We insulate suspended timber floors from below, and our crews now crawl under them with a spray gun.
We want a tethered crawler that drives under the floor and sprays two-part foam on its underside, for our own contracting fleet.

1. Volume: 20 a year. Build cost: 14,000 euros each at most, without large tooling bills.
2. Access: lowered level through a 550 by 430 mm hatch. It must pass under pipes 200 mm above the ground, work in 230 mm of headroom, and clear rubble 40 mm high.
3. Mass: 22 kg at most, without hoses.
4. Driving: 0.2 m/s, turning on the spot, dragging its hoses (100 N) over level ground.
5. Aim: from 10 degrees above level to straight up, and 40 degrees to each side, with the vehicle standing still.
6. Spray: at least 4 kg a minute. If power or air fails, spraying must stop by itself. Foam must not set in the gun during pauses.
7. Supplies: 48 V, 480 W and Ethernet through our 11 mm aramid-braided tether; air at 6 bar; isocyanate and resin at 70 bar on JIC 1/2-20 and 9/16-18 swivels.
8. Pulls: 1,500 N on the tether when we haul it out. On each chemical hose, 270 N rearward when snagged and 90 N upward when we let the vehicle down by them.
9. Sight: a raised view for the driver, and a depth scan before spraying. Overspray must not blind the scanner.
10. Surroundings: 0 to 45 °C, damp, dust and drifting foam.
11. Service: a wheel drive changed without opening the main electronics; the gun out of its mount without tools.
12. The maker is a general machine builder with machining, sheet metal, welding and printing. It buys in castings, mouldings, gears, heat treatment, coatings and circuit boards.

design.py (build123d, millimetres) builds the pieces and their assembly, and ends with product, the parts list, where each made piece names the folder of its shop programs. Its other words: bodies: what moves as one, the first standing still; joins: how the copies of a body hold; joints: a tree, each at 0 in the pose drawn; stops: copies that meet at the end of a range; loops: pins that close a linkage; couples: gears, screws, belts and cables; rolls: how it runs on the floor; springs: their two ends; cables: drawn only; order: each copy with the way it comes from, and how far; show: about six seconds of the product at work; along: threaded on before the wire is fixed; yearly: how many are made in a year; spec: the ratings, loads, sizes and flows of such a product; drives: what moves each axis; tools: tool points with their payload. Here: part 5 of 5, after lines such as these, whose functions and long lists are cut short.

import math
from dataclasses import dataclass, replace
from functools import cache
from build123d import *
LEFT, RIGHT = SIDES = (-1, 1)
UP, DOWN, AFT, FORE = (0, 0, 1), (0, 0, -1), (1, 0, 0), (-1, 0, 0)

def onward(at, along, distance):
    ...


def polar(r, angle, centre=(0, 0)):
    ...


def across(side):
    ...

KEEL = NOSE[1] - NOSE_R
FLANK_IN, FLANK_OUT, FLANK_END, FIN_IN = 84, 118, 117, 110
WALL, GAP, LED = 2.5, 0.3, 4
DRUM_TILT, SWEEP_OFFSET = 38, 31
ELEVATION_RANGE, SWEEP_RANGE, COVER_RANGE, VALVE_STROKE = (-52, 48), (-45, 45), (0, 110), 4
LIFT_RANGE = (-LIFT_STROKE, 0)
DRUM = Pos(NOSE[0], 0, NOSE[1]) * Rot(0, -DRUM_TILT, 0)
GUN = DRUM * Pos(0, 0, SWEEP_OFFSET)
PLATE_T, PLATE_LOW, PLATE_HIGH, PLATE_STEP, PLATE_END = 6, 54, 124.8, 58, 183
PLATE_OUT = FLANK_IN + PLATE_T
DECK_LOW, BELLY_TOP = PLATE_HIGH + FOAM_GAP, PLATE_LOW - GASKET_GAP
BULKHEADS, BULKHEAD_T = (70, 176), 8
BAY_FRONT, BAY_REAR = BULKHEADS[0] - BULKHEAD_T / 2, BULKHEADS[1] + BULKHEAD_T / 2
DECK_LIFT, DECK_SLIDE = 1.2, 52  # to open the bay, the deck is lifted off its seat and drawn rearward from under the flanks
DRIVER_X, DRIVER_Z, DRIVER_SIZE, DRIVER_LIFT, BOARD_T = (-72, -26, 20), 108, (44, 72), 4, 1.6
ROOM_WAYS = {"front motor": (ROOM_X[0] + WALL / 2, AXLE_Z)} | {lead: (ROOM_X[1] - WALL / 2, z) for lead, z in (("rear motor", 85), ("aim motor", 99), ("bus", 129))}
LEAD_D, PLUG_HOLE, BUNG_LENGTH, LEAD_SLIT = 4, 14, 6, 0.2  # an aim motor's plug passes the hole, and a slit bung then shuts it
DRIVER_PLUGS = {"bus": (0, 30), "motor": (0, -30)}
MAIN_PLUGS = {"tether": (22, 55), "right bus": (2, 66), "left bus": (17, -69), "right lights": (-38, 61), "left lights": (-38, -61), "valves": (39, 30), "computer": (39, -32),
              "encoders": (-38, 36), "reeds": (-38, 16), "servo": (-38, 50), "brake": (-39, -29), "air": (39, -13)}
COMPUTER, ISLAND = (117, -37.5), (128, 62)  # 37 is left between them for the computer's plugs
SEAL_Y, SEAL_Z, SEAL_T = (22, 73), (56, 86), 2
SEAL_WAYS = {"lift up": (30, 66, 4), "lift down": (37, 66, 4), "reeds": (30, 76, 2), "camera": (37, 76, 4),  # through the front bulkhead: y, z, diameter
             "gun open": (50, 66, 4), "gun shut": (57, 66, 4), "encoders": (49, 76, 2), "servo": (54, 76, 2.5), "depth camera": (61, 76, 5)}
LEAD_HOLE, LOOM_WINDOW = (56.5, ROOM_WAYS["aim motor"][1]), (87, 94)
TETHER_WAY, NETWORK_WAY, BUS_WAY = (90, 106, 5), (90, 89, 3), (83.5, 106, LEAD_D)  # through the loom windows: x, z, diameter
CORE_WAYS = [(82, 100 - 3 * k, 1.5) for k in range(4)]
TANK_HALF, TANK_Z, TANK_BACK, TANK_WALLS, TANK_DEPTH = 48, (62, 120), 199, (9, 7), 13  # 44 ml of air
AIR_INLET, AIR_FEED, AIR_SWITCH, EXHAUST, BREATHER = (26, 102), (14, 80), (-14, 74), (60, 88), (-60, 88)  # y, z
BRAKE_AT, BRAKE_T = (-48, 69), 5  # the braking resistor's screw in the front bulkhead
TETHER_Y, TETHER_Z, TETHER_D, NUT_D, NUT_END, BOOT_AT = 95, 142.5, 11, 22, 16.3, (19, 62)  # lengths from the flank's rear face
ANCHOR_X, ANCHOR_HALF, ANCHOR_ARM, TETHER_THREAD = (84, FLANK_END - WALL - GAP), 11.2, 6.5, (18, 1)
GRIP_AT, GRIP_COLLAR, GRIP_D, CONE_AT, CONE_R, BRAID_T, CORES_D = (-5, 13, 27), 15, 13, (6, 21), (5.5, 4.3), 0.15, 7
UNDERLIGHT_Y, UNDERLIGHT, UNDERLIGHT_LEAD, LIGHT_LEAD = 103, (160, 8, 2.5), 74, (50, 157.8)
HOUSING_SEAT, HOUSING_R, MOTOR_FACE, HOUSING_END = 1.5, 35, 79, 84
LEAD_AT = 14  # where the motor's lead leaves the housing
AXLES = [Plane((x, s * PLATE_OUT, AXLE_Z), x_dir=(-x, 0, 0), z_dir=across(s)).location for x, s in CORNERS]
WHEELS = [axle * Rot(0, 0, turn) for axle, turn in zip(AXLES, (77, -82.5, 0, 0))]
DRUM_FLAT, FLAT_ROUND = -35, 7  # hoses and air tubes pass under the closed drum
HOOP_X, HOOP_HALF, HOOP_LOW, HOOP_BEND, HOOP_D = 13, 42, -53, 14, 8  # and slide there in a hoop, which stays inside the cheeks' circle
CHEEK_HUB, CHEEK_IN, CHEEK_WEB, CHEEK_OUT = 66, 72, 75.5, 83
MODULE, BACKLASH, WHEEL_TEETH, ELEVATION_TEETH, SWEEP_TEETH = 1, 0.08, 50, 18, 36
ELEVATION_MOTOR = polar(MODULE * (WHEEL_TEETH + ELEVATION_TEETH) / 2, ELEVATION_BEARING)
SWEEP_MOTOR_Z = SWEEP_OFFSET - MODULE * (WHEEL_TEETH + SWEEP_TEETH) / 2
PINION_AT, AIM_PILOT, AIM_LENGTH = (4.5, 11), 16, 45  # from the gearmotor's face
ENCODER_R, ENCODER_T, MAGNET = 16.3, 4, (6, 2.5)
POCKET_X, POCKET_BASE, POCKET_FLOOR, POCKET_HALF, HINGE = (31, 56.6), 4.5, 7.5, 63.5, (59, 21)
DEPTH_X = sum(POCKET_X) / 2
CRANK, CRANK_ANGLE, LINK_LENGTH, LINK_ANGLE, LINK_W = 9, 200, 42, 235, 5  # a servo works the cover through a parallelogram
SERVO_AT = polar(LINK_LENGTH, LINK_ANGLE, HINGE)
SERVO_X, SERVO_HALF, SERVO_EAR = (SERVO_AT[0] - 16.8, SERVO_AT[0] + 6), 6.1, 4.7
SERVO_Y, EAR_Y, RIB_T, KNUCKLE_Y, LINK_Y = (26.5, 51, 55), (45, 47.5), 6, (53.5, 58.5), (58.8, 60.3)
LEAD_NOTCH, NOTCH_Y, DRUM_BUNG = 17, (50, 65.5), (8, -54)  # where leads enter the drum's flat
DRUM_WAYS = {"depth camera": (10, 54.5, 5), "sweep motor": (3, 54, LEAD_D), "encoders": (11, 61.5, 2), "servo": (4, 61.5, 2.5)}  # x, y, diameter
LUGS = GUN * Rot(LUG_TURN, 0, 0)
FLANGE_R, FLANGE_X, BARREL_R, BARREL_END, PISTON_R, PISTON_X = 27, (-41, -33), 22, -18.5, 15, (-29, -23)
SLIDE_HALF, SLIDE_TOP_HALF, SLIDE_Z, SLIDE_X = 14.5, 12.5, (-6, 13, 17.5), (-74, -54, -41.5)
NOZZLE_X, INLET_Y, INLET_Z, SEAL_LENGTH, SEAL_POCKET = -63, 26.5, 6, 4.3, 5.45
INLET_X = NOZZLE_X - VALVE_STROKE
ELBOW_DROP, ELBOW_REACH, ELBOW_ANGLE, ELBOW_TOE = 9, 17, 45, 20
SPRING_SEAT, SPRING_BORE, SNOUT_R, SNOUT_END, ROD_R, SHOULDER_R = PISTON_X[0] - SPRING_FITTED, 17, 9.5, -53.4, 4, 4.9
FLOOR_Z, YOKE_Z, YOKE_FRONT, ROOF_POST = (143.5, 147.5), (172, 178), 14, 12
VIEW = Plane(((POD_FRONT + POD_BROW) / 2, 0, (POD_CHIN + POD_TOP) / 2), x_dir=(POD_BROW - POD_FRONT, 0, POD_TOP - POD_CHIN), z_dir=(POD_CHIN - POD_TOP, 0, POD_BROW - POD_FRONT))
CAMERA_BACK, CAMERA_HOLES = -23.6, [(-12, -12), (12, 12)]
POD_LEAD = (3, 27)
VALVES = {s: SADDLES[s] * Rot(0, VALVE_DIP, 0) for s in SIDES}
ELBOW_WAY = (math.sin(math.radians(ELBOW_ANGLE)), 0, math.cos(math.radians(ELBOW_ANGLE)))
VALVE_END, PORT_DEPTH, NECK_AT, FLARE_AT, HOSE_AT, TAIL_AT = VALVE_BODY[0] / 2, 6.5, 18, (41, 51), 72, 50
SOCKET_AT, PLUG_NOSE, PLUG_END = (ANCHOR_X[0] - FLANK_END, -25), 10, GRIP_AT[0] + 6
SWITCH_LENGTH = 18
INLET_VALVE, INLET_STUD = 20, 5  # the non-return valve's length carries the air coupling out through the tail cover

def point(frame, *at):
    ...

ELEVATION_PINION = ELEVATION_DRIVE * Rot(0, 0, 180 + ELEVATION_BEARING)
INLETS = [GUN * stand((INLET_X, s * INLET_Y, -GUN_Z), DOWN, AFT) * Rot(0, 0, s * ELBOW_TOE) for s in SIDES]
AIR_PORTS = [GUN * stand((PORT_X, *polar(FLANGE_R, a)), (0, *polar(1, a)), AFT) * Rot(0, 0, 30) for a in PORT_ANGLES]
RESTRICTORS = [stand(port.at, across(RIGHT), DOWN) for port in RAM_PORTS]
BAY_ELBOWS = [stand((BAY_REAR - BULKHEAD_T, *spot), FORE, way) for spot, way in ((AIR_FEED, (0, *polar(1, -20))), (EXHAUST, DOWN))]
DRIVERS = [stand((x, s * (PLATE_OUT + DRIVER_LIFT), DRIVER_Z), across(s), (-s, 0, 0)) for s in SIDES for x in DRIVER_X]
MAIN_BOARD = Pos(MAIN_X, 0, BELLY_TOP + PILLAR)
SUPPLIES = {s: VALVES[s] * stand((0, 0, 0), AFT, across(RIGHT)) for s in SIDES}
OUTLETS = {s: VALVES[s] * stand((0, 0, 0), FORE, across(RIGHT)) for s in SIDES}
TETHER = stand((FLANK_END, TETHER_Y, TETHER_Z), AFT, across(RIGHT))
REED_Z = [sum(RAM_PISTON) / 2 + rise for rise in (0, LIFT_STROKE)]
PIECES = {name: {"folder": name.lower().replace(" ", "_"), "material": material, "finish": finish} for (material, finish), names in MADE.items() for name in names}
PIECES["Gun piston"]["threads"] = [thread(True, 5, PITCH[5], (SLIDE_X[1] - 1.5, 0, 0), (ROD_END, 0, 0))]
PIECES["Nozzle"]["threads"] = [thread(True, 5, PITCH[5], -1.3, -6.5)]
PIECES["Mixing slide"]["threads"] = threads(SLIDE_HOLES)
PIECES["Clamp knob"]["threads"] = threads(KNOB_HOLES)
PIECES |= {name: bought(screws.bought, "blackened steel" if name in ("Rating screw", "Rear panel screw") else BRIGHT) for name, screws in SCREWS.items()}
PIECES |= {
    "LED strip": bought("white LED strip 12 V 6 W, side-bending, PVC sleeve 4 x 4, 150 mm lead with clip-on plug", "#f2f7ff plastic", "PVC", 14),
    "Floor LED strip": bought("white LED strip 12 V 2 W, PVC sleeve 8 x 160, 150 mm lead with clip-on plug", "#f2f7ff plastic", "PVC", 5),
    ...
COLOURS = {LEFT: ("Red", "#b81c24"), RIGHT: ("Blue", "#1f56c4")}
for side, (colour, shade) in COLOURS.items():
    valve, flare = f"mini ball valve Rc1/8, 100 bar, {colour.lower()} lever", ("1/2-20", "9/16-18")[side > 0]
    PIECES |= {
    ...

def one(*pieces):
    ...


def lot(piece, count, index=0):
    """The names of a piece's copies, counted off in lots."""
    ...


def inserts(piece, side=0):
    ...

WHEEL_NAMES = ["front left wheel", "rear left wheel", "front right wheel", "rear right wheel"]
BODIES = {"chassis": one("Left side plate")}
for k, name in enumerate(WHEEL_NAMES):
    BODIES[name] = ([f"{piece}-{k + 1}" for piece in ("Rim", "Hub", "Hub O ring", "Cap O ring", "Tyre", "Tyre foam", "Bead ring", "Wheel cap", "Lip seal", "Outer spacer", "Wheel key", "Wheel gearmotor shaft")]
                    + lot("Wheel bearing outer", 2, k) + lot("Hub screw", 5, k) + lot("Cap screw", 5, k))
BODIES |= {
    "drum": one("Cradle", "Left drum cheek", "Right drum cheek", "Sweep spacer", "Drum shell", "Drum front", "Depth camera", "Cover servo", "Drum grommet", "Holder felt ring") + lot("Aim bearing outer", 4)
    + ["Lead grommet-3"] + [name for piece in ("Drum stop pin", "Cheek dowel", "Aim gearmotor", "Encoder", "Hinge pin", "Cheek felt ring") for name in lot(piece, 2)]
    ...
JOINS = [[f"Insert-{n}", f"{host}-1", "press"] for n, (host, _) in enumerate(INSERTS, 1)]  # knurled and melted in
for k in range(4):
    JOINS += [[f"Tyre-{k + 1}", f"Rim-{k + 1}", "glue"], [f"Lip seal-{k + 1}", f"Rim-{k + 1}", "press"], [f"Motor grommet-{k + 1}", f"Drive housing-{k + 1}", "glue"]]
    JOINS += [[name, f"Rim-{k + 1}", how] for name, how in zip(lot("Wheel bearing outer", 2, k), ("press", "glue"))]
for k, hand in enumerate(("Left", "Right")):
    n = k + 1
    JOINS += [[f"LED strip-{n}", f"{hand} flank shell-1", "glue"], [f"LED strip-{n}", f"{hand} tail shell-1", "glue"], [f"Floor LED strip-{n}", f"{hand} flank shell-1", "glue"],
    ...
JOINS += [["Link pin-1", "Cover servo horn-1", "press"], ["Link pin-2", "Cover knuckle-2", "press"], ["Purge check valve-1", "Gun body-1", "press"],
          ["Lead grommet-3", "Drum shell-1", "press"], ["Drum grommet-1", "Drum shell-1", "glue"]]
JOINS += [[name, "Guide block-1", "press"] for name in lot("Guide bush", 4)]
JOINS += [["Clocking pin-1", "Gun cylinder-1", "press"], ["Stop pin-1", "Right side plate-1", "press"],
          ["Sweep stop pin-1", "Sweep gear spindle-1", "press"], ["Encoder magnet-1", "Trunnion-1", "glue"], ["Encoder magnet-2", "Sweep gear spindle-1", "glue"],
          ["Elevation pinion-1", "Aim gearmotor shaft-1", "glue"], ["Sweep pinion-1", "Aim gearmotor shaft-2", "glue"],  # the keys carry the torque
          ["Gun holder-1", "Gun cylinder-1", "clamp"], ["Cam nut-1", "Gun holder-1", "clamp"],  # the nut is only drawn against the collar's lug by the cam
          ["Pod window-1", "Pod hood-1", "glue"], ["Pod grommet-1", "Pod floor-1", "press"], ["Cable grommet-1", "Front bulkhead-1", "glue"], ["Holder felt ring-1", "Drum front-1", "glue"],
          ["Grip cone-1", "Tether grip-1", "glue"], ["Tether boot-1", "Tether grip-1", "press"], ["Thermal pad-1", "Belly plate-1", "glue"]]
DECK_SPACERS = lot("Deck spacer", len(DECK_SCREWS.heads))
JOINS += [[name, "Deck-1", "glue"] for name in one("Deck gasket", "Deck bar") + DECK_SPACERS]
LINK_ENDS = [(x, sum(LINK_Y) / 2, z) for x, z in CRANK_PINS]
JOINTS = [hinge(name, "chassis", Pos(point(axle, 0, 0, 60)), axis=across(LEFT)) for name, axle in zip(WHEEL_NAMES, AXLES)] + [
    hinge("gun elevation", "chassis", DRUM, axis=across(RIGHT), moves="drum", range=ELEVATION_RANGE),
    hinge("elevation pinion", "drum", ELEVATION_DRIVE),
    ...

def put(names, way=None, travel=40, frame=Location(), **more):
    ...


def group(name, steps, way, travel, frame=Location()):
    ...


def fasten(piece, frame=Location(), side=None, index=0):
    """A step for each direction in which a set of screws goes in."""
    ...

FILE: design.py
def side_steps(k, side):
    out, inward = across(side), across(-side)
    steps = [put([f"Trunnion pin-{k + 1}"] + ["Stop pin-1"] * k, out), *fasten("Trunnion screw", side=side)]
    for w in (2 * k, 2 * k + 1):
        steps += group(f"drive {w + 1}", [put(f"Drive housing-{w + 1}"), put([f"Wheel gearmotor-{w + 1}", f"Wheel gearmotor shaft-{w + 1}"], inward, 110),
                                          *fasten("Gearbox screw", AXLES[w], index=w), put(f"Wheel key-{w + 1}", AFT, 10, WHEELS[w]), put(f"Motor grommet-{w + 1}", inward, 25)], out, 20)
    return steps + fasten("Housing screw", side=side)


def bearing(piece, n):
    return [f"{piece} inner-{n}", f"{piece} outer-{n}"]


def drum_steps():
    left, right, (x, z) = across(LEFT), across(RIGHT), polar(-1, LINK_ANGLE)
    knuckle = [put("Cover knuckle-2"), put("Cover link-1", right), put("Link pin-2", right)]
    cover = [put("Camera cover-1"), put("Cover knuckle-1", FORE, 30, DRUM), *group("knuckle", knuckle, FORE, 30, DRUM), *fasten("Knuckle screw", DRUM)]
    shell = [put("Drum shell-1"), put(one("Cover servo", "Cover servo horn"), right, 50), *fasten("Servo screw", DRUM), put("Depth camera-1", UP, 50, DRUM), *fasten("Pocket screw", DRUM),
             *group("cover", cover, (x, 0, z), 40, DRUM), put("Hinge pin-1", left), put(["Hinge pin-2", "Link pin-1"], right)]
    return [
        put("Cradle-1"), put(bearing("Aim bearing", 4), FORE, 30, DRUM), put(one("Sweep spacer", "Spindle spacer"), FORE, 30, DRUM), put(bearing("Aim bearing", 3), FORE, 30, DRUM), *fasten("Spacer screw", DRUM),
        put(["Aim gearmotor-2", "Aim gearmotor shaft-2"], AFT, 40, DRUM), *fasten("Sweep screw", DRUM), put("Pinion key-2", UP, 5, DRUM), put("Sweep pinion-1", FORE, 20, DRUM),
        *group("spindle", [put("Sweep gear spindle-1"), put(["Sweep stop pin-1", "Encoder magnet-2"], AFT, 20, DRUM)], FORE, 40, DRUM),
        put("Spindle nut-1", AFT, 20, DRUM), put("Encoder-2", AFT, 30, DRUM), *fasten("Cradle encoder screw", DRUM),
        *group("left cheek", [put("Left drum cheek-1"), put(bearing("Aim bearing", 1), left), put(one("Aim gearmotor", "Aim gearmotor shaft"), right), *fasten("Elevation screw", DRUM),
                              put("Pinion key-1", AFT, 5, ELEVATION_PINION), put("Elevation pinion-1", left)], left, 60),
        *group("right cheek", [put("Right drum cheek-1"), put(bearing("Aim bearing", 2), right), put(lot("Drum stop pin", 2), right), put("Encoder-1", left), *fasten("Cheek encoder screw", DRUM)], right, 30),
        put(["Cheek dowel-1", "Cheek felt ring-1"], left), put(["Cheek dowel-2", "Cheek felt ring-2"], right), *fasten("Cheek screw", DRUM),
        put("Trunnion gear-1", left), *group("trunnion", [put("Trunnion-1"), put("Encoder magnet-1", left)], right, 40),
        *group("drum shell", shell, AFT, 90, DRUM), *fasten("Drum screw", DRUM), put("Drum front-1", FORE, 70, DRUM), *fasten("Front screw", DRUM),
        put(["Drum grommet-1", "Lead grommet-3"], DOWN, 30, DRUM), put("Holder felt ring-1", FORE, 10, DRUM), put("Gun holder-1", FORE, 30, DRUM), *fasten("Holder screw", LUGS),
        put(one("Cam lever", "Cam stud"), left, 30, LUGS), put("Cam nut-1", right, 10, LUGS)]


def gun_steps():
    steps = [put("Gun cylinder-1"), put("Clocking pin-1", AFT, 25, GUN), *fasten("Feed plug", GUN), put("Rod O ring-1", FORE, 10, GUN), put("Gun spring-1", AFT, 40, GUN),
             *group("piston", [put("Gun piston-1"), put("Cylinder O ring-1", FORE, 50, GUN)], AFT, 50, GUN),
             *group("gun body", [put("Gun body-1"), put("Purge check valve-1", AFT, 15, GUN), put("Seal O ring-3", AFT, 10, GUN)], FORE, 40, GUN), *fasten("Ear screw", GUN),
             # The piston is turned into the slide with a pin spanner, and its thread loads the spring
             *group("slide", [put("Mixing slide-1"), put("Mixing jet-1", across(LEFT)), put("Mixing jet-2", across(RIGHT))], FORE, 50, GUN), put("Nozzle-1", UP, 12, GUN),
             *group("cylinder cap", [put("Cylinder cap-1"), put("End O ring-1", FORE, 10, GUN)], AFT, 10, GUN), *fasten("End screw", GUN), *fasten("Oil screw", GUN)]
    for n, (hand, side) in enumerate((("Left", LEFT), ("Right", RIGHT)), 1):
        check = group(f"check valve {n}", [put(f"Check valve-{n}"), put(f"Check valve O ring-{n}", UP, 10, GUN)], DOWN, 30, GUN)
        steps += group(f"side block {n}", [put(f"{hand} side block-1"), *check, put(f"Port plug-{n}", UP, 10, GUN), put(f"Purge plug-{n}", DOWN, 10, GUN), put(f"Hose elbow-{n}", DOWN, 10, GUN),
                                           put([f"Seal O ring-{n}", f"Seal O ring-{n + 3}", f"Gallery O ring-{n}"], across(-side), 10), put(f"Side seal-{n}", across(-side), 10)], across(side), 20)
        steps.append(put(f"Air fitting-{n}", UP, 10, AIR_PORTS[n - 1]))
    return steps + fasten("Block screw", GUN) + fasten("Tie screw", GUN)


def pod_steps():
    left, right = across(LEFT), across(RIGHT)
    hood = [put("Pod hood-1"), *[put(inserts("Pod hood", s), across(s)) for s in SIDES], put("Pod window-1", UP, 10, VIEW.location)]
    floor = [put("Pod floor-1"), put(one("Camera bracket", "Pod grommet"), UP), *fasten("Bracket screw"), put("Camera-1", UP, 20, VIEW.location), *fasten("Camera screw")]
    return [
        *group("lift", [put("Guide block-1"), put(lot("Guide bush", 2), DOWN, 60), put(lot("Guide bush", 2, 1), UP), put(one("Lift cylinder", "Lift cylinder rod"), FORE), *fasten("Ram screw"),
                        put(lot("Flow restrictor", 2), right), put(lot("Reed switch", 2), FORE)], UP, 120), *fasten("Guide screw"),
        *group("yoke", [put("Lift yoke-1"), put("Roof pillar-1", UP), *fasten("Pillar screw"), put(lot("Guide rod", 2), DOWN), put(lot("Rod screw", 2), UP)], UP, 100), put("Rod screw-3", UP),
        *group("pod shell", [put("Pod shell-1"), *group("pod hood", hood, DOWN, 90), *fasten("Hood screw"), *group("pod floor", floor, DOWN, 80), *fasten("Floor screw"),
                             put("Pod side plate-1", left), put("Pod side plate-2", right), *fasten("Panel screw")], UP, 90),
        *fasten("Roof screw"), *fasten("Rear panel screw")]


def driver_steps(k, side):
    out = across(side)
    return [put(lot("Board spacer", 12, k) + [f"Driver gasket-{k + 1}", f"{('Left', 'Right')[k]} loom grommet-1"], out), put(lot("Motor driver board", 3, k), out),
            *fasten("Driver screw", side=side), put(lot("Wall grommet", 4, k), out)]


def flank_steps(k, side):
    hand, out = ("Left", "Right")[k], across(side)
    return [*group(f"liner {k + 1}", [put(f"{hand} liner-1"), put(inserts(f"{hand} liner"), out, 10)], UP, 150), *fasten("Rear liner screw", side=side), *fasten("Liner screw", side=side),
            put(f"Lead grommet-{k + 1}", out),
            # The shells go on with their lights, whose leads are plugged in first
            *group(f"flank {k + 1}", [put(f"{hand} flank shell-1"), *group(f"tail shell {k + 1}", [put(f"{hand} tail shell-1"), put(inserts(f"{hand} tail shell"), UP, 10)], out, 110),
                                      put(f"LED strip-{k + 1}", out, 90), put(f"Floor LED strip-{k + 1}", DOWN)], out, 130),
            *fasten("Shell screw", side=side), *fasten("Tail screw", side=side)]


def wheel_steps(k):
    n, axle = k + 1, AXLES[k]
    fit = lambda names, travel=70: put(names, UP, travel, axle)
    bench = [put(f"Rim-{n}"), fit(bearing("Wheel bearing", 2 * n - 1)), fit([f"Inner spacer-{n}", f"Outer spacer-{n}"]), fit(bearing("Wheel bearing", 2 * n)),
             put(f"Lip seal-{n}", DOWN, 20, axle), fit(f"Tyre foam-{n}", 80), fit(f"Tyre-{n}", 80)]
    return [*group(f"wheel {n}", bench, UP, 80, axle), fit(f"Circlip-{n}"),
            *group(f"hub {n}", [put(f"Hub-{n}"), put(f"Hub O ring-{n}", DOWN, 20, axle)], UP, 40, axle), *fasten("Hub screw", WHEELS[k], index=k),
            fit([f"Bead ring-{n}", f"Cap O ring-{n}"]), fit(f"Wheel cap-{n}"), *fasten("Cap screw", WHEELS[k], index=k)]


ORDER = [
    put("Left side plate-1"), put(one("Front bulkhead", "Rear bulkhead", "Front bar"), across(RIGHT)), put(lot("Frame dowel", 2), across(LEFT)), *fasten("Frame screw", side=LEFT),
    put("Right side plate-1", across(RIGHT)), put(lot("Frame dowel", 2, 1), across(RIGHT)), *fasten("Frame screw", side=RIGHT),
    *group("drum", drum_steps(), FORE, 130), *side_steps(0, LEFT), *side_steps(1, RIGHT),
    put("Cable grommet-1", FORE), *pod_steps(), put("Braking resistor-1", AFT), *fasten("Resistor screw"), put(lot("Air elbow", 2) + ["Pressure switch-1"], FORE),
    put(one("Reservoir gasket", "Exhaust silencer", "Breather"), AFT), put("Air reservoir-1", AFT), *fasten("Reservoir screw"), put("Air check valve-1", AFT), put("Air inlet-1", AFT),
    *group("belly", [put("Belly plate-1"), put("Thermal pad-1", UP), put(one("Computer", "Solenoid valve island", "Lift tower", "Belly gasket") + lot("Pillar", 6), UP), *fasten("Unit screw"), *fasten("Tower screw"),
                     put("Well rim-1", UP), *fasten("Well screw")], DOWN, 100), *fasten("Belly screw"),
    *driver_steps(0, LEFT), *driver_steps(1, RIGHT), *group("anchor", [put("Tether anchor-1"), put("Tether socket-1", path=[(-10, 0, 0), (0, 0, 30)])], across(RIGHT), 40), *fasten("Anchor screw"),
    *flank_steps(0, LEFT), *flank_steps(1, RIGHT), put("Tail cover-1", AFT, 70), *fasten("Cover screw"),
    put(inserts("Left flank shell"), across(LEFT)), put("Rating plate-1", across(LEFT)), *fasten("Rating screw"), *[step for k in range(4) for step in wheel_steps(k)],
    # The bay is piped and wired from above, and shut last: it opens again with flanks and wheels in place. No lead hangs on the deck.
    put("Main board-1", path=[(0, 0, 28.5), (45, 0, 0), (0, 0, 60)]), *fasten("Board screw"),
    {"group": "deck", "steps": [put("Deck-1"), put(one("Deck bar", "Deck gasket"), DOWN), put(DECK_SPACERS, DOWN), put(lot("Valve saddle", 2), UP), put(lot("Saddle screw", 4), DOWN), put("Knob stud-1", UP)]},
    put("@deck", path=[(0, 0, DECK_LIFT), (DECK_SLIDE, 0, 0), (0, 0, 70)]), *fasten("Deck screw"), *fasten("Corner screw"),
    *group("tether", [put("Tether grip-1"), put("Grip cone-1", FORE), put("Tether plug-1", FORE), put("Tether nut-1", AFT, 50), put("Boot washer-1", AFT), put("Tether boot-1", AFT)], AFT, 40),
    *group("gun", gun_steps(), FORE, 30, GUN),
    *[step for n, (side, (colour, _)) in enumerate(COLOURS.items(), 1) for step in group(f"{colour.lower()} valve", [
        put(one(f"{colour} ball valve", f"{colour} valve lever")), put(f"{colour} flare adapter-1", UP, 14, SUPPLIES[side]), put(f"Hose tail-{n}", UP, 14, OUTLETS[side])], UP, 40, VALVES[side])],
    put("Valve clamp-1", UP), put("Clamp knob-1", UP), *[put(f"{colour} hose swivel-1", UP, 12, SUPPLIES[side]) for side, (colour, _) in COLOURS.items()],
]


# ---------------------------------------------------------------- cables, hoses and tubes
def run(d, finish, *legs):
    """A line through points on one body after another. At each point it heads along the arc through that point and its neighbours."""
    stops = [(body, Vector(at)) for body, points in legs for at in points]
    steps = [(b - a) / (b - a).length ** 2 for (_, a), (_, b) in zip(stops, stops[1:])]
    ways = [(before + after).normalized() for before, after in zip(steps[:1] + steps, steps + steps[-1:])]
    for end, beside in ((0, 1), (-1, -2)):
        ways[end] = ways[end] * 2 * ways[end].dot(ways[beside]) - ways[beside]
    return {"d": d, "finish": finish, "through": [[body, tuple(at), tuple(way)] for (body, at), way in zip(stops, ways)]}


def fixed(*points):
    return "chassis", points


def in_drum(*points):
    return "drum", [point(DRUM, *at) for at in points]


def main_plug(name, aside=0):
    x, y = MAIN_PLUGS[name]
    return [point(MAIN_BOARD, x, y + aside, BOARD_T + above) for above in (2, 6)]


def socket_pin(y, z):
    return [(ANCHOR_X[0] - ahead, TETHER_Y + y, TETHER_Z + z) for ahead in (4, 6)]


def driver_plug(side, k, name):
    return point(DRIVERS[k + 3 * (side > 0)], *DRIVER_PLUGS[name], BOARD_T + 2)


def through_seal(name):
    return (BAY_FRONT - SEAL_T / 2, *SEAL_WAYS[name][:2])


def through_plate(side, way):
    return (way[0], side * (PLATE_OUT + SEAL_T / 2), way[1])


def through_wall(side, name):
    x, z = ROOM_WAYS[name]
    return (x, side * (PLATE_OUT + LEAD_AT), z)


def into_drum(way):
    return (*way[:2], DRUM_FLAT - SEAL_T / 2)


def island_port(end, y, z):
    return (ISLAND[0] + end * 24, ISLAND[1] + y, BELLY_TOP + z)


def computer_port(x, z):
    return [(COMPUTER[0] + x, COMPUTER[1] + y, BELLY_TOP + z) for y in (43.5, 58)]


def air_mouth(elbow):
    return [point(elbow, x, 0, 8) for x in (13, 12)]


def elbow_mouth(k, beyond=0):
    return point(INLETS[k], *onward((0, 0, ELBOW_DROP), ELBOW_WAY, ELBOW_REACH + beyond))


# Rails, all from the tether's 48 V, 10 A. The stop button on the control unit cuts that supply; the solenoid valves spring back, air lowers the pod, and the gun's spring shuts the gun. Without air that spring is still too weak to rely on.
#   48 V, 2 x 3.5 A  5 A fuses F2, F3    two bus cables, each looped through three motor driver boards (2.5 A lasting, with a 3 A fuse each)
#                    front and rear drivers: the four wheel motors and their Hall sensors, 1.5 A, 2.3 A peak, held to 7.6 A together, by a lead through each drive housing
#                    middle drivers: elevation motor (left) and sweep motor (right), 0.5 A, by leads through the liners and the drum's flat
#   48 V, 1 A        5 A fuse F1         both converters; above 51.5 V, as when the robot is hauled out, Q4 puts the braking resistor across the rail (1.6 A)
#   12 V, 2 A        converter U1        four LED strips (Q3), by leads through the side plates, each with a plug in the flank (leads' plugs aren't drawn); gun and lift solenoids (Q1, Q2), by the island's lead
#   5 V, 1 A         converter U5        the camera cover's servo, by its lead into the drum
#   5 V, 5 A         converter U2        2.9 A: controller; the computer and, on its USB ports, both cameras; two encoders, two reed switches and the pressure switch on controller inputs
# Data: the tether's Ethernet pairs go on to the computer, which is master of the RS-485 bus to the main board and the six drivers.
# Air, 6 bar: hose, inlet, non-return valve, reservoir, valve island, two tubes to the lift and two to the gun. A tube leads the valves' exhaust out to the silencer.
# Under 5.5 bar the pressure switch opens, and the controller shuts the gun and keeps it shut. Behind the non-return valve the switch can't yet see the air line fail.
# Each line to the drum has a slack loop beside the lift tower. The covered chemical hoses, 400 long, are clamped nowhere: they cross in two hanging loops ahead of the tower
# and slide in the hoop. Full elevation with full sweep takes 360 of that length.
LEAD, TUBE, BRAID = "black rubber", "#3d7fd0 plastic", "#a9a69c plastic"
CORES = ((-1, "red plastic"), (1, "black plastic"))
CABLES = [
    run(CORES_D - 0.5, LEAD, fixed(point(TETHER, 0, 0, PLUG_END), point(TETHER, 0, 0, CONE_AT[1] + 1))),
    run(TETHER_D, "#ee5a22 plastic", fixed(point(TETHER, 0, 0, CONE_AT[1] + 1), point(TETHER, 0, 0, BOOT_AT[1] + 4), (232, 100, 138), (320, 108, 112), (419, 118, 75), (542, 140, 28), (624, 180, 8), (641, 256, 6),
                                     (588, 376, 6), (492, 470, 6), (322, 560, 6))),
    run(37, "black plastic", fixed((320, -31, 122), (378, -33, 111))),
    run(40, "#1a2aa8 plastic", fixed((378, -33, 111), (400, -30, 103), (467, -8, 65), (570, 28, 32), (652, 78, 21), (692, 168, 21), (684, 267, 21), (636, 390, 21), (550, 485, 21), (400, 570, 21))),
    run(6, TUBE, fixed((TANK_BACK + INLET_VALVE + 22, *AIR_INLET), (TANK_BACK + INLET_VALVE + 32, *AIR_INLET), (320, -24, 116))),
    # In the bay
    run(5, LEAD, fixed(*socket_pin(-2.5, 0.5), (64, 99, 138), (62, 110, 125), (74, 112, 112), (88, 99, 107), through_plate(RIGHT, TETHER_WAY), (98, 58, 109), (115, 52, 117), (135, 54, 119), *main_plug("tether")[::-1])),
    run(3, LEAD, fixed(*socket_pin(3, -2.5), (62, 99, 128), (64, 110, 103), (89, 101, 90), through_plate(RIGHT, NETWORK_WAY), (91, 57, 87), (110, 34, 75), *computer_port(5, 16)[::-1])),
    run(3, LEAD, fixed(*main_plug("valves"), (167, 40, 117), (170, 53, 111), (166, 54, 91), (ISLAND[0] + 30, ISLAND[1] - 10, 84))),
    run(3, LEAD, fixed(*main_plug("computer"), (165, -41, 117), (169, -58, 111), (166, -52, 82), (157, -15, 85), (152, 25, 80), (147, 27, 76), *computer_port(19, 16)[::-1])),
    run(3, LEAD, fixed(*main_plug("brake"), (82, -39, 117), (78, -56, 109), (BAY_FRONT + BULKHEAD_T + BRAKE_T / 2, BRAKE_AT[0], BRAKE_AT[1] + 15.5))),
    *[run(1.5, core, fixed(*main_plug("air", apart), (166, -22, 118 + apart), (170, -36 - apart, 106), (164, -40 - apart, 90), (141, -27, 77 - apart),
                           *[(BAY_REAR - BULKHEAD_T - SWITCH_LENGTH - ahead, AIR_SWITCH[0], AIR_SWITCH[1] - apart) for ahead in (2, 0)])) for apart, core in CORES],
    run(4, TUBE, fixed(island_port(1, -14, 15), (160, 44, 69.5), *air_mouth(BAY_ELBOWS[0]))),
    run(4, TUBE, fixed(island_port(1, -2, 10), (160.5, 60, 67), *air_mouth(BAY_ELBOWS[1]))),
    # To the lift and the pod
    run(4, TUBE, fixed(island_port(-1, -15, 10), through_seal("lift up"), (50, 28, 60), (41, 26, 61), *air_mouth(RESTRICTORS[0]))),
    run(4, TUBE, fixed(island_port(-1, -8, 10), through_seal("lift down"), (62, 37, 66), (38, 28, 92), *air_mouth(RESTRICTORS[1]))),
    run(4, LEAD, fixed(*computer_port(-20, 19), (68, 37, 76), through_seal("camera"), (51, 38, 76), (-1, 33, 64), (-16, 27, 80)),
        ("pod", [(*POD_LEAD, FLOOR_Z[0] - 8), (*POD_LEAD, FLOOR_Z[1] + 3), tuple(VIEW.from_local_coords((0, 15, CAMERA_BACK + 1)))])),
    run(2, LEAD, fixed(*main_plug("reeds"), (82, 23, 113), (78, 33, 109), (73, 31, 78), through_seal("reeds"), (62, 30, 76), (23, 20, 72), (20, 12, 74), (20, 0, REED_Z[0] - 10))),
    run(2, LEAD, fixed((20, 0, REED_Z[0] + 10), (20, 0, REED_Z[1] - 10))),
    # To the drum
    run(5, LEAD, fixed(*computer_port(-11, 19), (86, 56, 79), through_seal("depth camera"), (54, 60, 77), (11, 64, 123), (-15, 75, 120), (-48, 62, 72), (-80, 45, 72)),
        in_drum(into_drum(DRUM_WAYS["depth camera"]), (16, 54, -17), (DEPTH_X - 3, 50, POCKET_BASE + 1), (DEPTH_X, 45, 22))),

    run(2, LEAD, fixed(*main_plug("encoders"), (82, 44, 114), (78, 53, 110), (73, 50, 78), through_seal("encoders"), (46, 54, 89), (23, 57, 121), (-3, 60, 100), (-29, 61, 83), (-113, 61, 85)),
        in_drum(into_drum(DRUM_WAYS["encoders"]), (8, 56, -20), (4, CHEEK_HUB - ENCODER_T, -4))),
    run(2, LEAD, in_drum((6, CHEEK_HUB - ENCODER_T, 4), (18, 41, 13), (24, 32, 17), (24, 11, SWEEP_OFFSET - 7))),
    run(2.5, LEAD, fixed(*main_plug("servo"), (79, 64, 118), (77, 75, 106), (72, 55, 78), through_seal("servo"), (50, 57, 83), (27, 65, 118), (-2, 70, 99), (-28, 72, 79), (-108, 61, 76)),
        in_drum(into_drum(DRUM_WAYS["servo"]), (4, 62, -33), (10, 39, -14), (SERVO_X[0], SERVO_Y[0] + 3, SERVO_AT[1]))),
]
HOSE_LOOPS = {LEFT: [(10, -68, 155), (-42, -75, 128), (-47, -45, 70), (-45, -1, 71), (-55, 16, 83), (-98, 23, 91)],
              RIGHT: [(11, 61, 160), (-24, 51, 167), (-46, 28, 162), (-56, -7, 146), (-52, -43, 137), (-65, -67, 110), (-92, -50, 88)]}
TUBE_LOOPS = {LEFT: [(61, 50, 66), (13, 50, 115), (-15, 59, 117), (-43, 47, 65), (-44, 9, 62), (-80, -28, 98)], RIGHT: [(39, 62, 78), (8, 65, 112), (-22, 70, 103), (-38, 58, 60), (-71, 2, 84)]}
AIM_LOOPS = {LEFT: [(49, -70, 104), (23, -53, 112), (-4, -49, 75), (-45, -63, 74), (-103, -47, 72)], RIGHT: [(46, 69, 107), (15, 73, 128), (-19, 76, 93), (-44, 71, 77), (-85, 48, 69)]}
AIM_ENDS = {LEFT: [(*DRUM_BUNG, DRUM_FLAT + 1), (2, -39, -8), (7, -31, -5), (ELEVATION_MOTOR[0] - 6, AIM_LENGTH - CHEEK_IN, -6)],
            RIGHT: [into_drum(DRUM_WAYS["sweep motor"]), (6, 43, -21), (22, 21, -22), (36, 12, SWEEP_MOTOR_Z - 9)]}
for k, side in enumerate(SIDES):
    hand, flank = ("left", "right")[k], lambda *points: [(x, side * y, z) for x, y, z in points]
    CABLES += [
        run(17, f"{COLOURS[side][1]} plastic", fixed(point(SUPPLIES[side], 0, 0, HOSE_AT + 3), point(SUPPLIES[side], 0, 0, HOSE_AT + 30), (255, -9 + 29 * side, 131), (320, -31 + 9 * side, 122))),
        run(6, BRAID, fixed(point(OUTLETS[side], 0, 0, TAIL_AT), point(OUTLETS[side], 0, 0, TAIL_AT + 3), *HOSE_LOOPS[side]), in_drum(*flank((HOOP_X, -19, -44), (-20, 2, -41 + 3.5 * side))),
            ("gun", [elbow_mouth(k, 3), elbow_mouth(k)])),
        run(4, TUBE, fixed(island_port(-1, 7 * k - 1, 10), through_seal(("gun open", "gun shut")[k]), *TUBE_LOOPS[side]),
            in_drum(*flank((HOOP_X, 31, -39), (-18, 29, -36))), ("gun", [point(AIR_PORTS[k], 0, 0, 16), point(AIR_PORTS[k], 0, 0, 11)])),
        run(LEAD_D, LEAD, fixed(driver_plug(side, 1, "motor"), *flank((-7, 113, 91), (23, 103, 99)), through_wall(side, "aim motor"), *flank((52, 100, 99), (LEAD_HOLE[0], PLATE_OUT - PLATE_T / 2, LEAD_HOLE[1]), (54, 78, 100)),
                                *AIM_LOOPS[side]), in_drum(*AIM_ENDS[side])),
        run(LEAD_D, LEAD, fixed(driver_plug(side, 0, "motor"), *flank((-78, 104, 84), (-93, 104, 90)), through_wall(side, "front motor"), point(AXLES[2 * k], 21.5, 0, LEAD_AT))),
        run(LEAD_D, LEAD, fixed(driver_plug(side, 2, "motor"), *flank((30, 105, 83)), through_wall(side, "rear motor"), *flank((68, 108, 83)), *[point(AXLES[2 * k + 1], r, 0, LEAD_AT) for r in (HOUSING_R + 2, 21.5)])),
        run(LEAD_D, LEAD, fixed(*main_plug(f"{hand} bus"), *flank((102, 67, 123), (88, 74, 113)), through_plate(side, BUS_WAY), *flank((76, 106, 113), (49, 104, 128)), through_wall(side, "bus"),
                                *flank((30, 105, 133)), driver_plug(side, 2, "bus"))),
        *[run(LEAD_D, LEAD, fixed(driver_plug(side, n + 1, "bus"), ((DRIVER_X[n] + DRIVER_X[n + 1]) / 2, side * 107, 139), driver_plug(side, n, "bus"))) for n in (0, 1)],
    ]
    for n, (apart, core) in enumerate(CORES):
        pair = lambda *points: flank(*[(x + apart, y, z - apart) for x, y, z in points])
        edge = [*pair((83, 72, 113), (82, 83, 103)), through_plate(side, CORE_WAYS[n]),
                *pair((78, 98, 99), (62, 99, 117), (57, 102, 139), (LIGHT_LEAD[0], 106, LIGHT_LEAD[1] - 3), (LIGHT_LEAD[0], FLANK_OUT - LED + 0.5, LIGHT_LEAD[1] + 0.5))]
        under = [*pair((80, 73, 110), (80, 81, 99)), through_plate(side, CORE_WAYS[n + 2]), *pair((80, 100, 86), (UNDERLIGHT_LEAD, UNDERLIGHT_Y, KEEL + 10)), (UNDERLIGHT_LEAD + apart, side * UNDERLIGHT_Y, KEEL + 0.5)]
        CABLES += [run(1.5, core, fixed(*main_plug(f"{hand} lights", apart), *way)) for way in (edge, under)]

# Each chemical passes its ball valve on the deck, and then the gun
FLOWS = [flow for k, (side, fluid) in enumerate(zip(SIDES, ("isocyanate", "polyol resin"))) for flow in (
    {"of": fluid, "bar": 70, "in": point(SUPPLIES[side], 0, 0, HOSE_AT), "out": point(OUTLETS[side], 0, 0, TAIL_AT - 2), "bore": 3,
     "open": {f"{COLOURS[side][0].lower()} valve": 0}, "shut": {f"{COLOURS[side][0].lower()} valve": 90}},
    {"of": fluid, "bar": 70, "in": elbow_mouth(k, -2), "out": point(GUN, INLET_X, 0, SLIDE_Z[2] + 3), "bore": 0.8, "open": {"gun valve": VALVE_STROKE}, "shut": {"gun valve": 0}})]
# While the gun is shut, air blows through the mixing chamber and the nozzle
FLOWS.append({"of": "air", "bar": 6, "in": point(AIR_PORTS[1], 0, 0, 9), "out": point(GUN, NOZZLE_X, 0, SLIDE_Z[2] + 3), "bore": 0.8, "open": {"gun valve": 0}})

product = {
    "name": "Underfloor insulation spraying crawler robot",
    "yearly": 20,
    "pieces": PIECES,
    "bodies": BODIES,
    "joins": JOINS,
    "joints": JOINTS,
    "loops": [{"between": ["cover link", "camera cover"], "at": point(DRUM, *LINK_ENDS[1]), "axis": across(RIGHT)}],
    "couples": [{"follows": "elevation pinion", "drive": "gun elevation", "ratio": -WHEEL_TEETH / ELEVATION_TEETH, "between": one("Elevation pinion", "Trunnion gear")},
                {"follows": "sweep pinion", "drive": "gun sweep", "ratio": WHEEL_TEETH / SWEEP_TEETH, "between": one("Sweep pinion", "Sweep gear spindle")}],
    "stops": [{"joint": "gun valve", "at": 0, "between": one("Gun piston", "Cylinder cap")}, {"joint": "gun valve", "at": VALVE_STROKE, "between": one("Gun piston", "Gun cylinder")},
              *[{"joint": "camera lift", "at": at, "between": one("Lift cylinder rod", "Lift cylinder")} for at in LIFT_RANGE]],
    "springs": [{"copy": "Gun spring-1", "from": ["gun", point(GUN, SPRING_SEAT, 0, 0)], "to": ["mixing slide", point(GUN, PISTON_X[0], 0, 0)]}],
    "drives": [*[{"joint": name, "by": [f"Wheel gearmotor-{n}", f"Wheel gearmotor shaft-{n}"], "rated": 12, "peak": 18, "speed": 160} for n, name in enumerate(WHEEL_NAMES, 1)],
               {"joint": "gun elevation", "by": ["Aim gearmotor-1", "Aim gearmotor shaft-1"], "rated": 4, "peak": 6, "speed": 60},
               {"joint": "gun sweep", "by": ["Aim gearmotor-2", "Aim gearmotor shaft-2"], "rated": 2, "peak": 3, "speed": 120},
               {"joint": "cover servo", "by": one("Cover servo", "Cover servo horn"), "rated": 0.06, "peak": 0.18, "speed": 400},
               {"joint": "gun valve", "by": one("Gun cylinder", "Gun piston"), "rated": 390, "peak": 420, "speed": 50},
               {"joint": "camera lift", "by": one("Lift cylinder", "Lift cylinder rod"), "rated": 120, "peak": 120, "speed": 50}],
    "tools": [{"on": "Nozzle-1", "at": point(GUN, NOZZLE_X, 0, SLIDE_Z[2] + 4), "payload_kg": 0.5}],  # it carries nothing: this is the jet's recoil
    "rolls": {"along": FORE, "wheels": [[name, f"Tyre-{n}"] for n, name in enumerate(WHEEL_NAMES, 1)]},
    "cables": CABLES,
    "order": ORDER,
    "show": [{"light": True, "seconds": 0.3}, {"move": {"roll": 250}, "seconds": 1}, {"move": {"cover servo": COVER_RANGE[1]}, "seconds": 0.4}, {"move": {"gun elevation": 30}, "seconds": 0.6},
             {"move": {"cover servo": 0, "camera lift": LIFT_RANGE[0], "gun elevation": -20, "gun sweep": -45}, "seconds": 1},
             {"move": {"gun valve": VALVE_STROKE}, "seconds": 0.2}, {"move": {"gun sweep": 45, "gun elevation": 10}, "seconds": 0.9},
             {"move": {"gun sweep": -45, "gun elevation": 45}, "seconds": 0.9}, {"move": {"gun sweep": 45, "roll": 120}, "seconds": 0.9},
             {"move": {"gun valve": 0}, "seconds": 0.2}, {"move": {"gun sweep": 0, "gun elevation": 0, "camera lift": 0, "roll": 0}, "seconds": 1}],
    "spec": {"size": [None, 385, 195], "grams": 18000, "volts": 48, "watts": 480, "celsius": [0, 45], "flows": FLOWS,
             "work": [{"drive": "gun valve", "by": "fluid", "out": "gun valve", "travel": VALVE_STROKE, "newtons": 135, "rated": 420}],  # air opens the gun against its spring and the seals' drag
             "loads": [{"on": "Tether grip-1", "newtons": 1500, "way": AFT}, {"in": "Gun cylinder-1", "bar": 6}, {"in": "Left side block-1", "bar": 70}, {"in": "Right side block-1", "bar": 70},
                       {"in": "Air reservoir-1", "bar": 6},  # snagged hoses share the wheels' pull, or the robot's weight as it is let down into the void
                       *[{"on": f"{colour} hose swivel-1", "newtons": newtons, "way": way} for colour, _ in COLOURS.values() for newtons, way in ((270, AFT), (90, UP))]]},
}
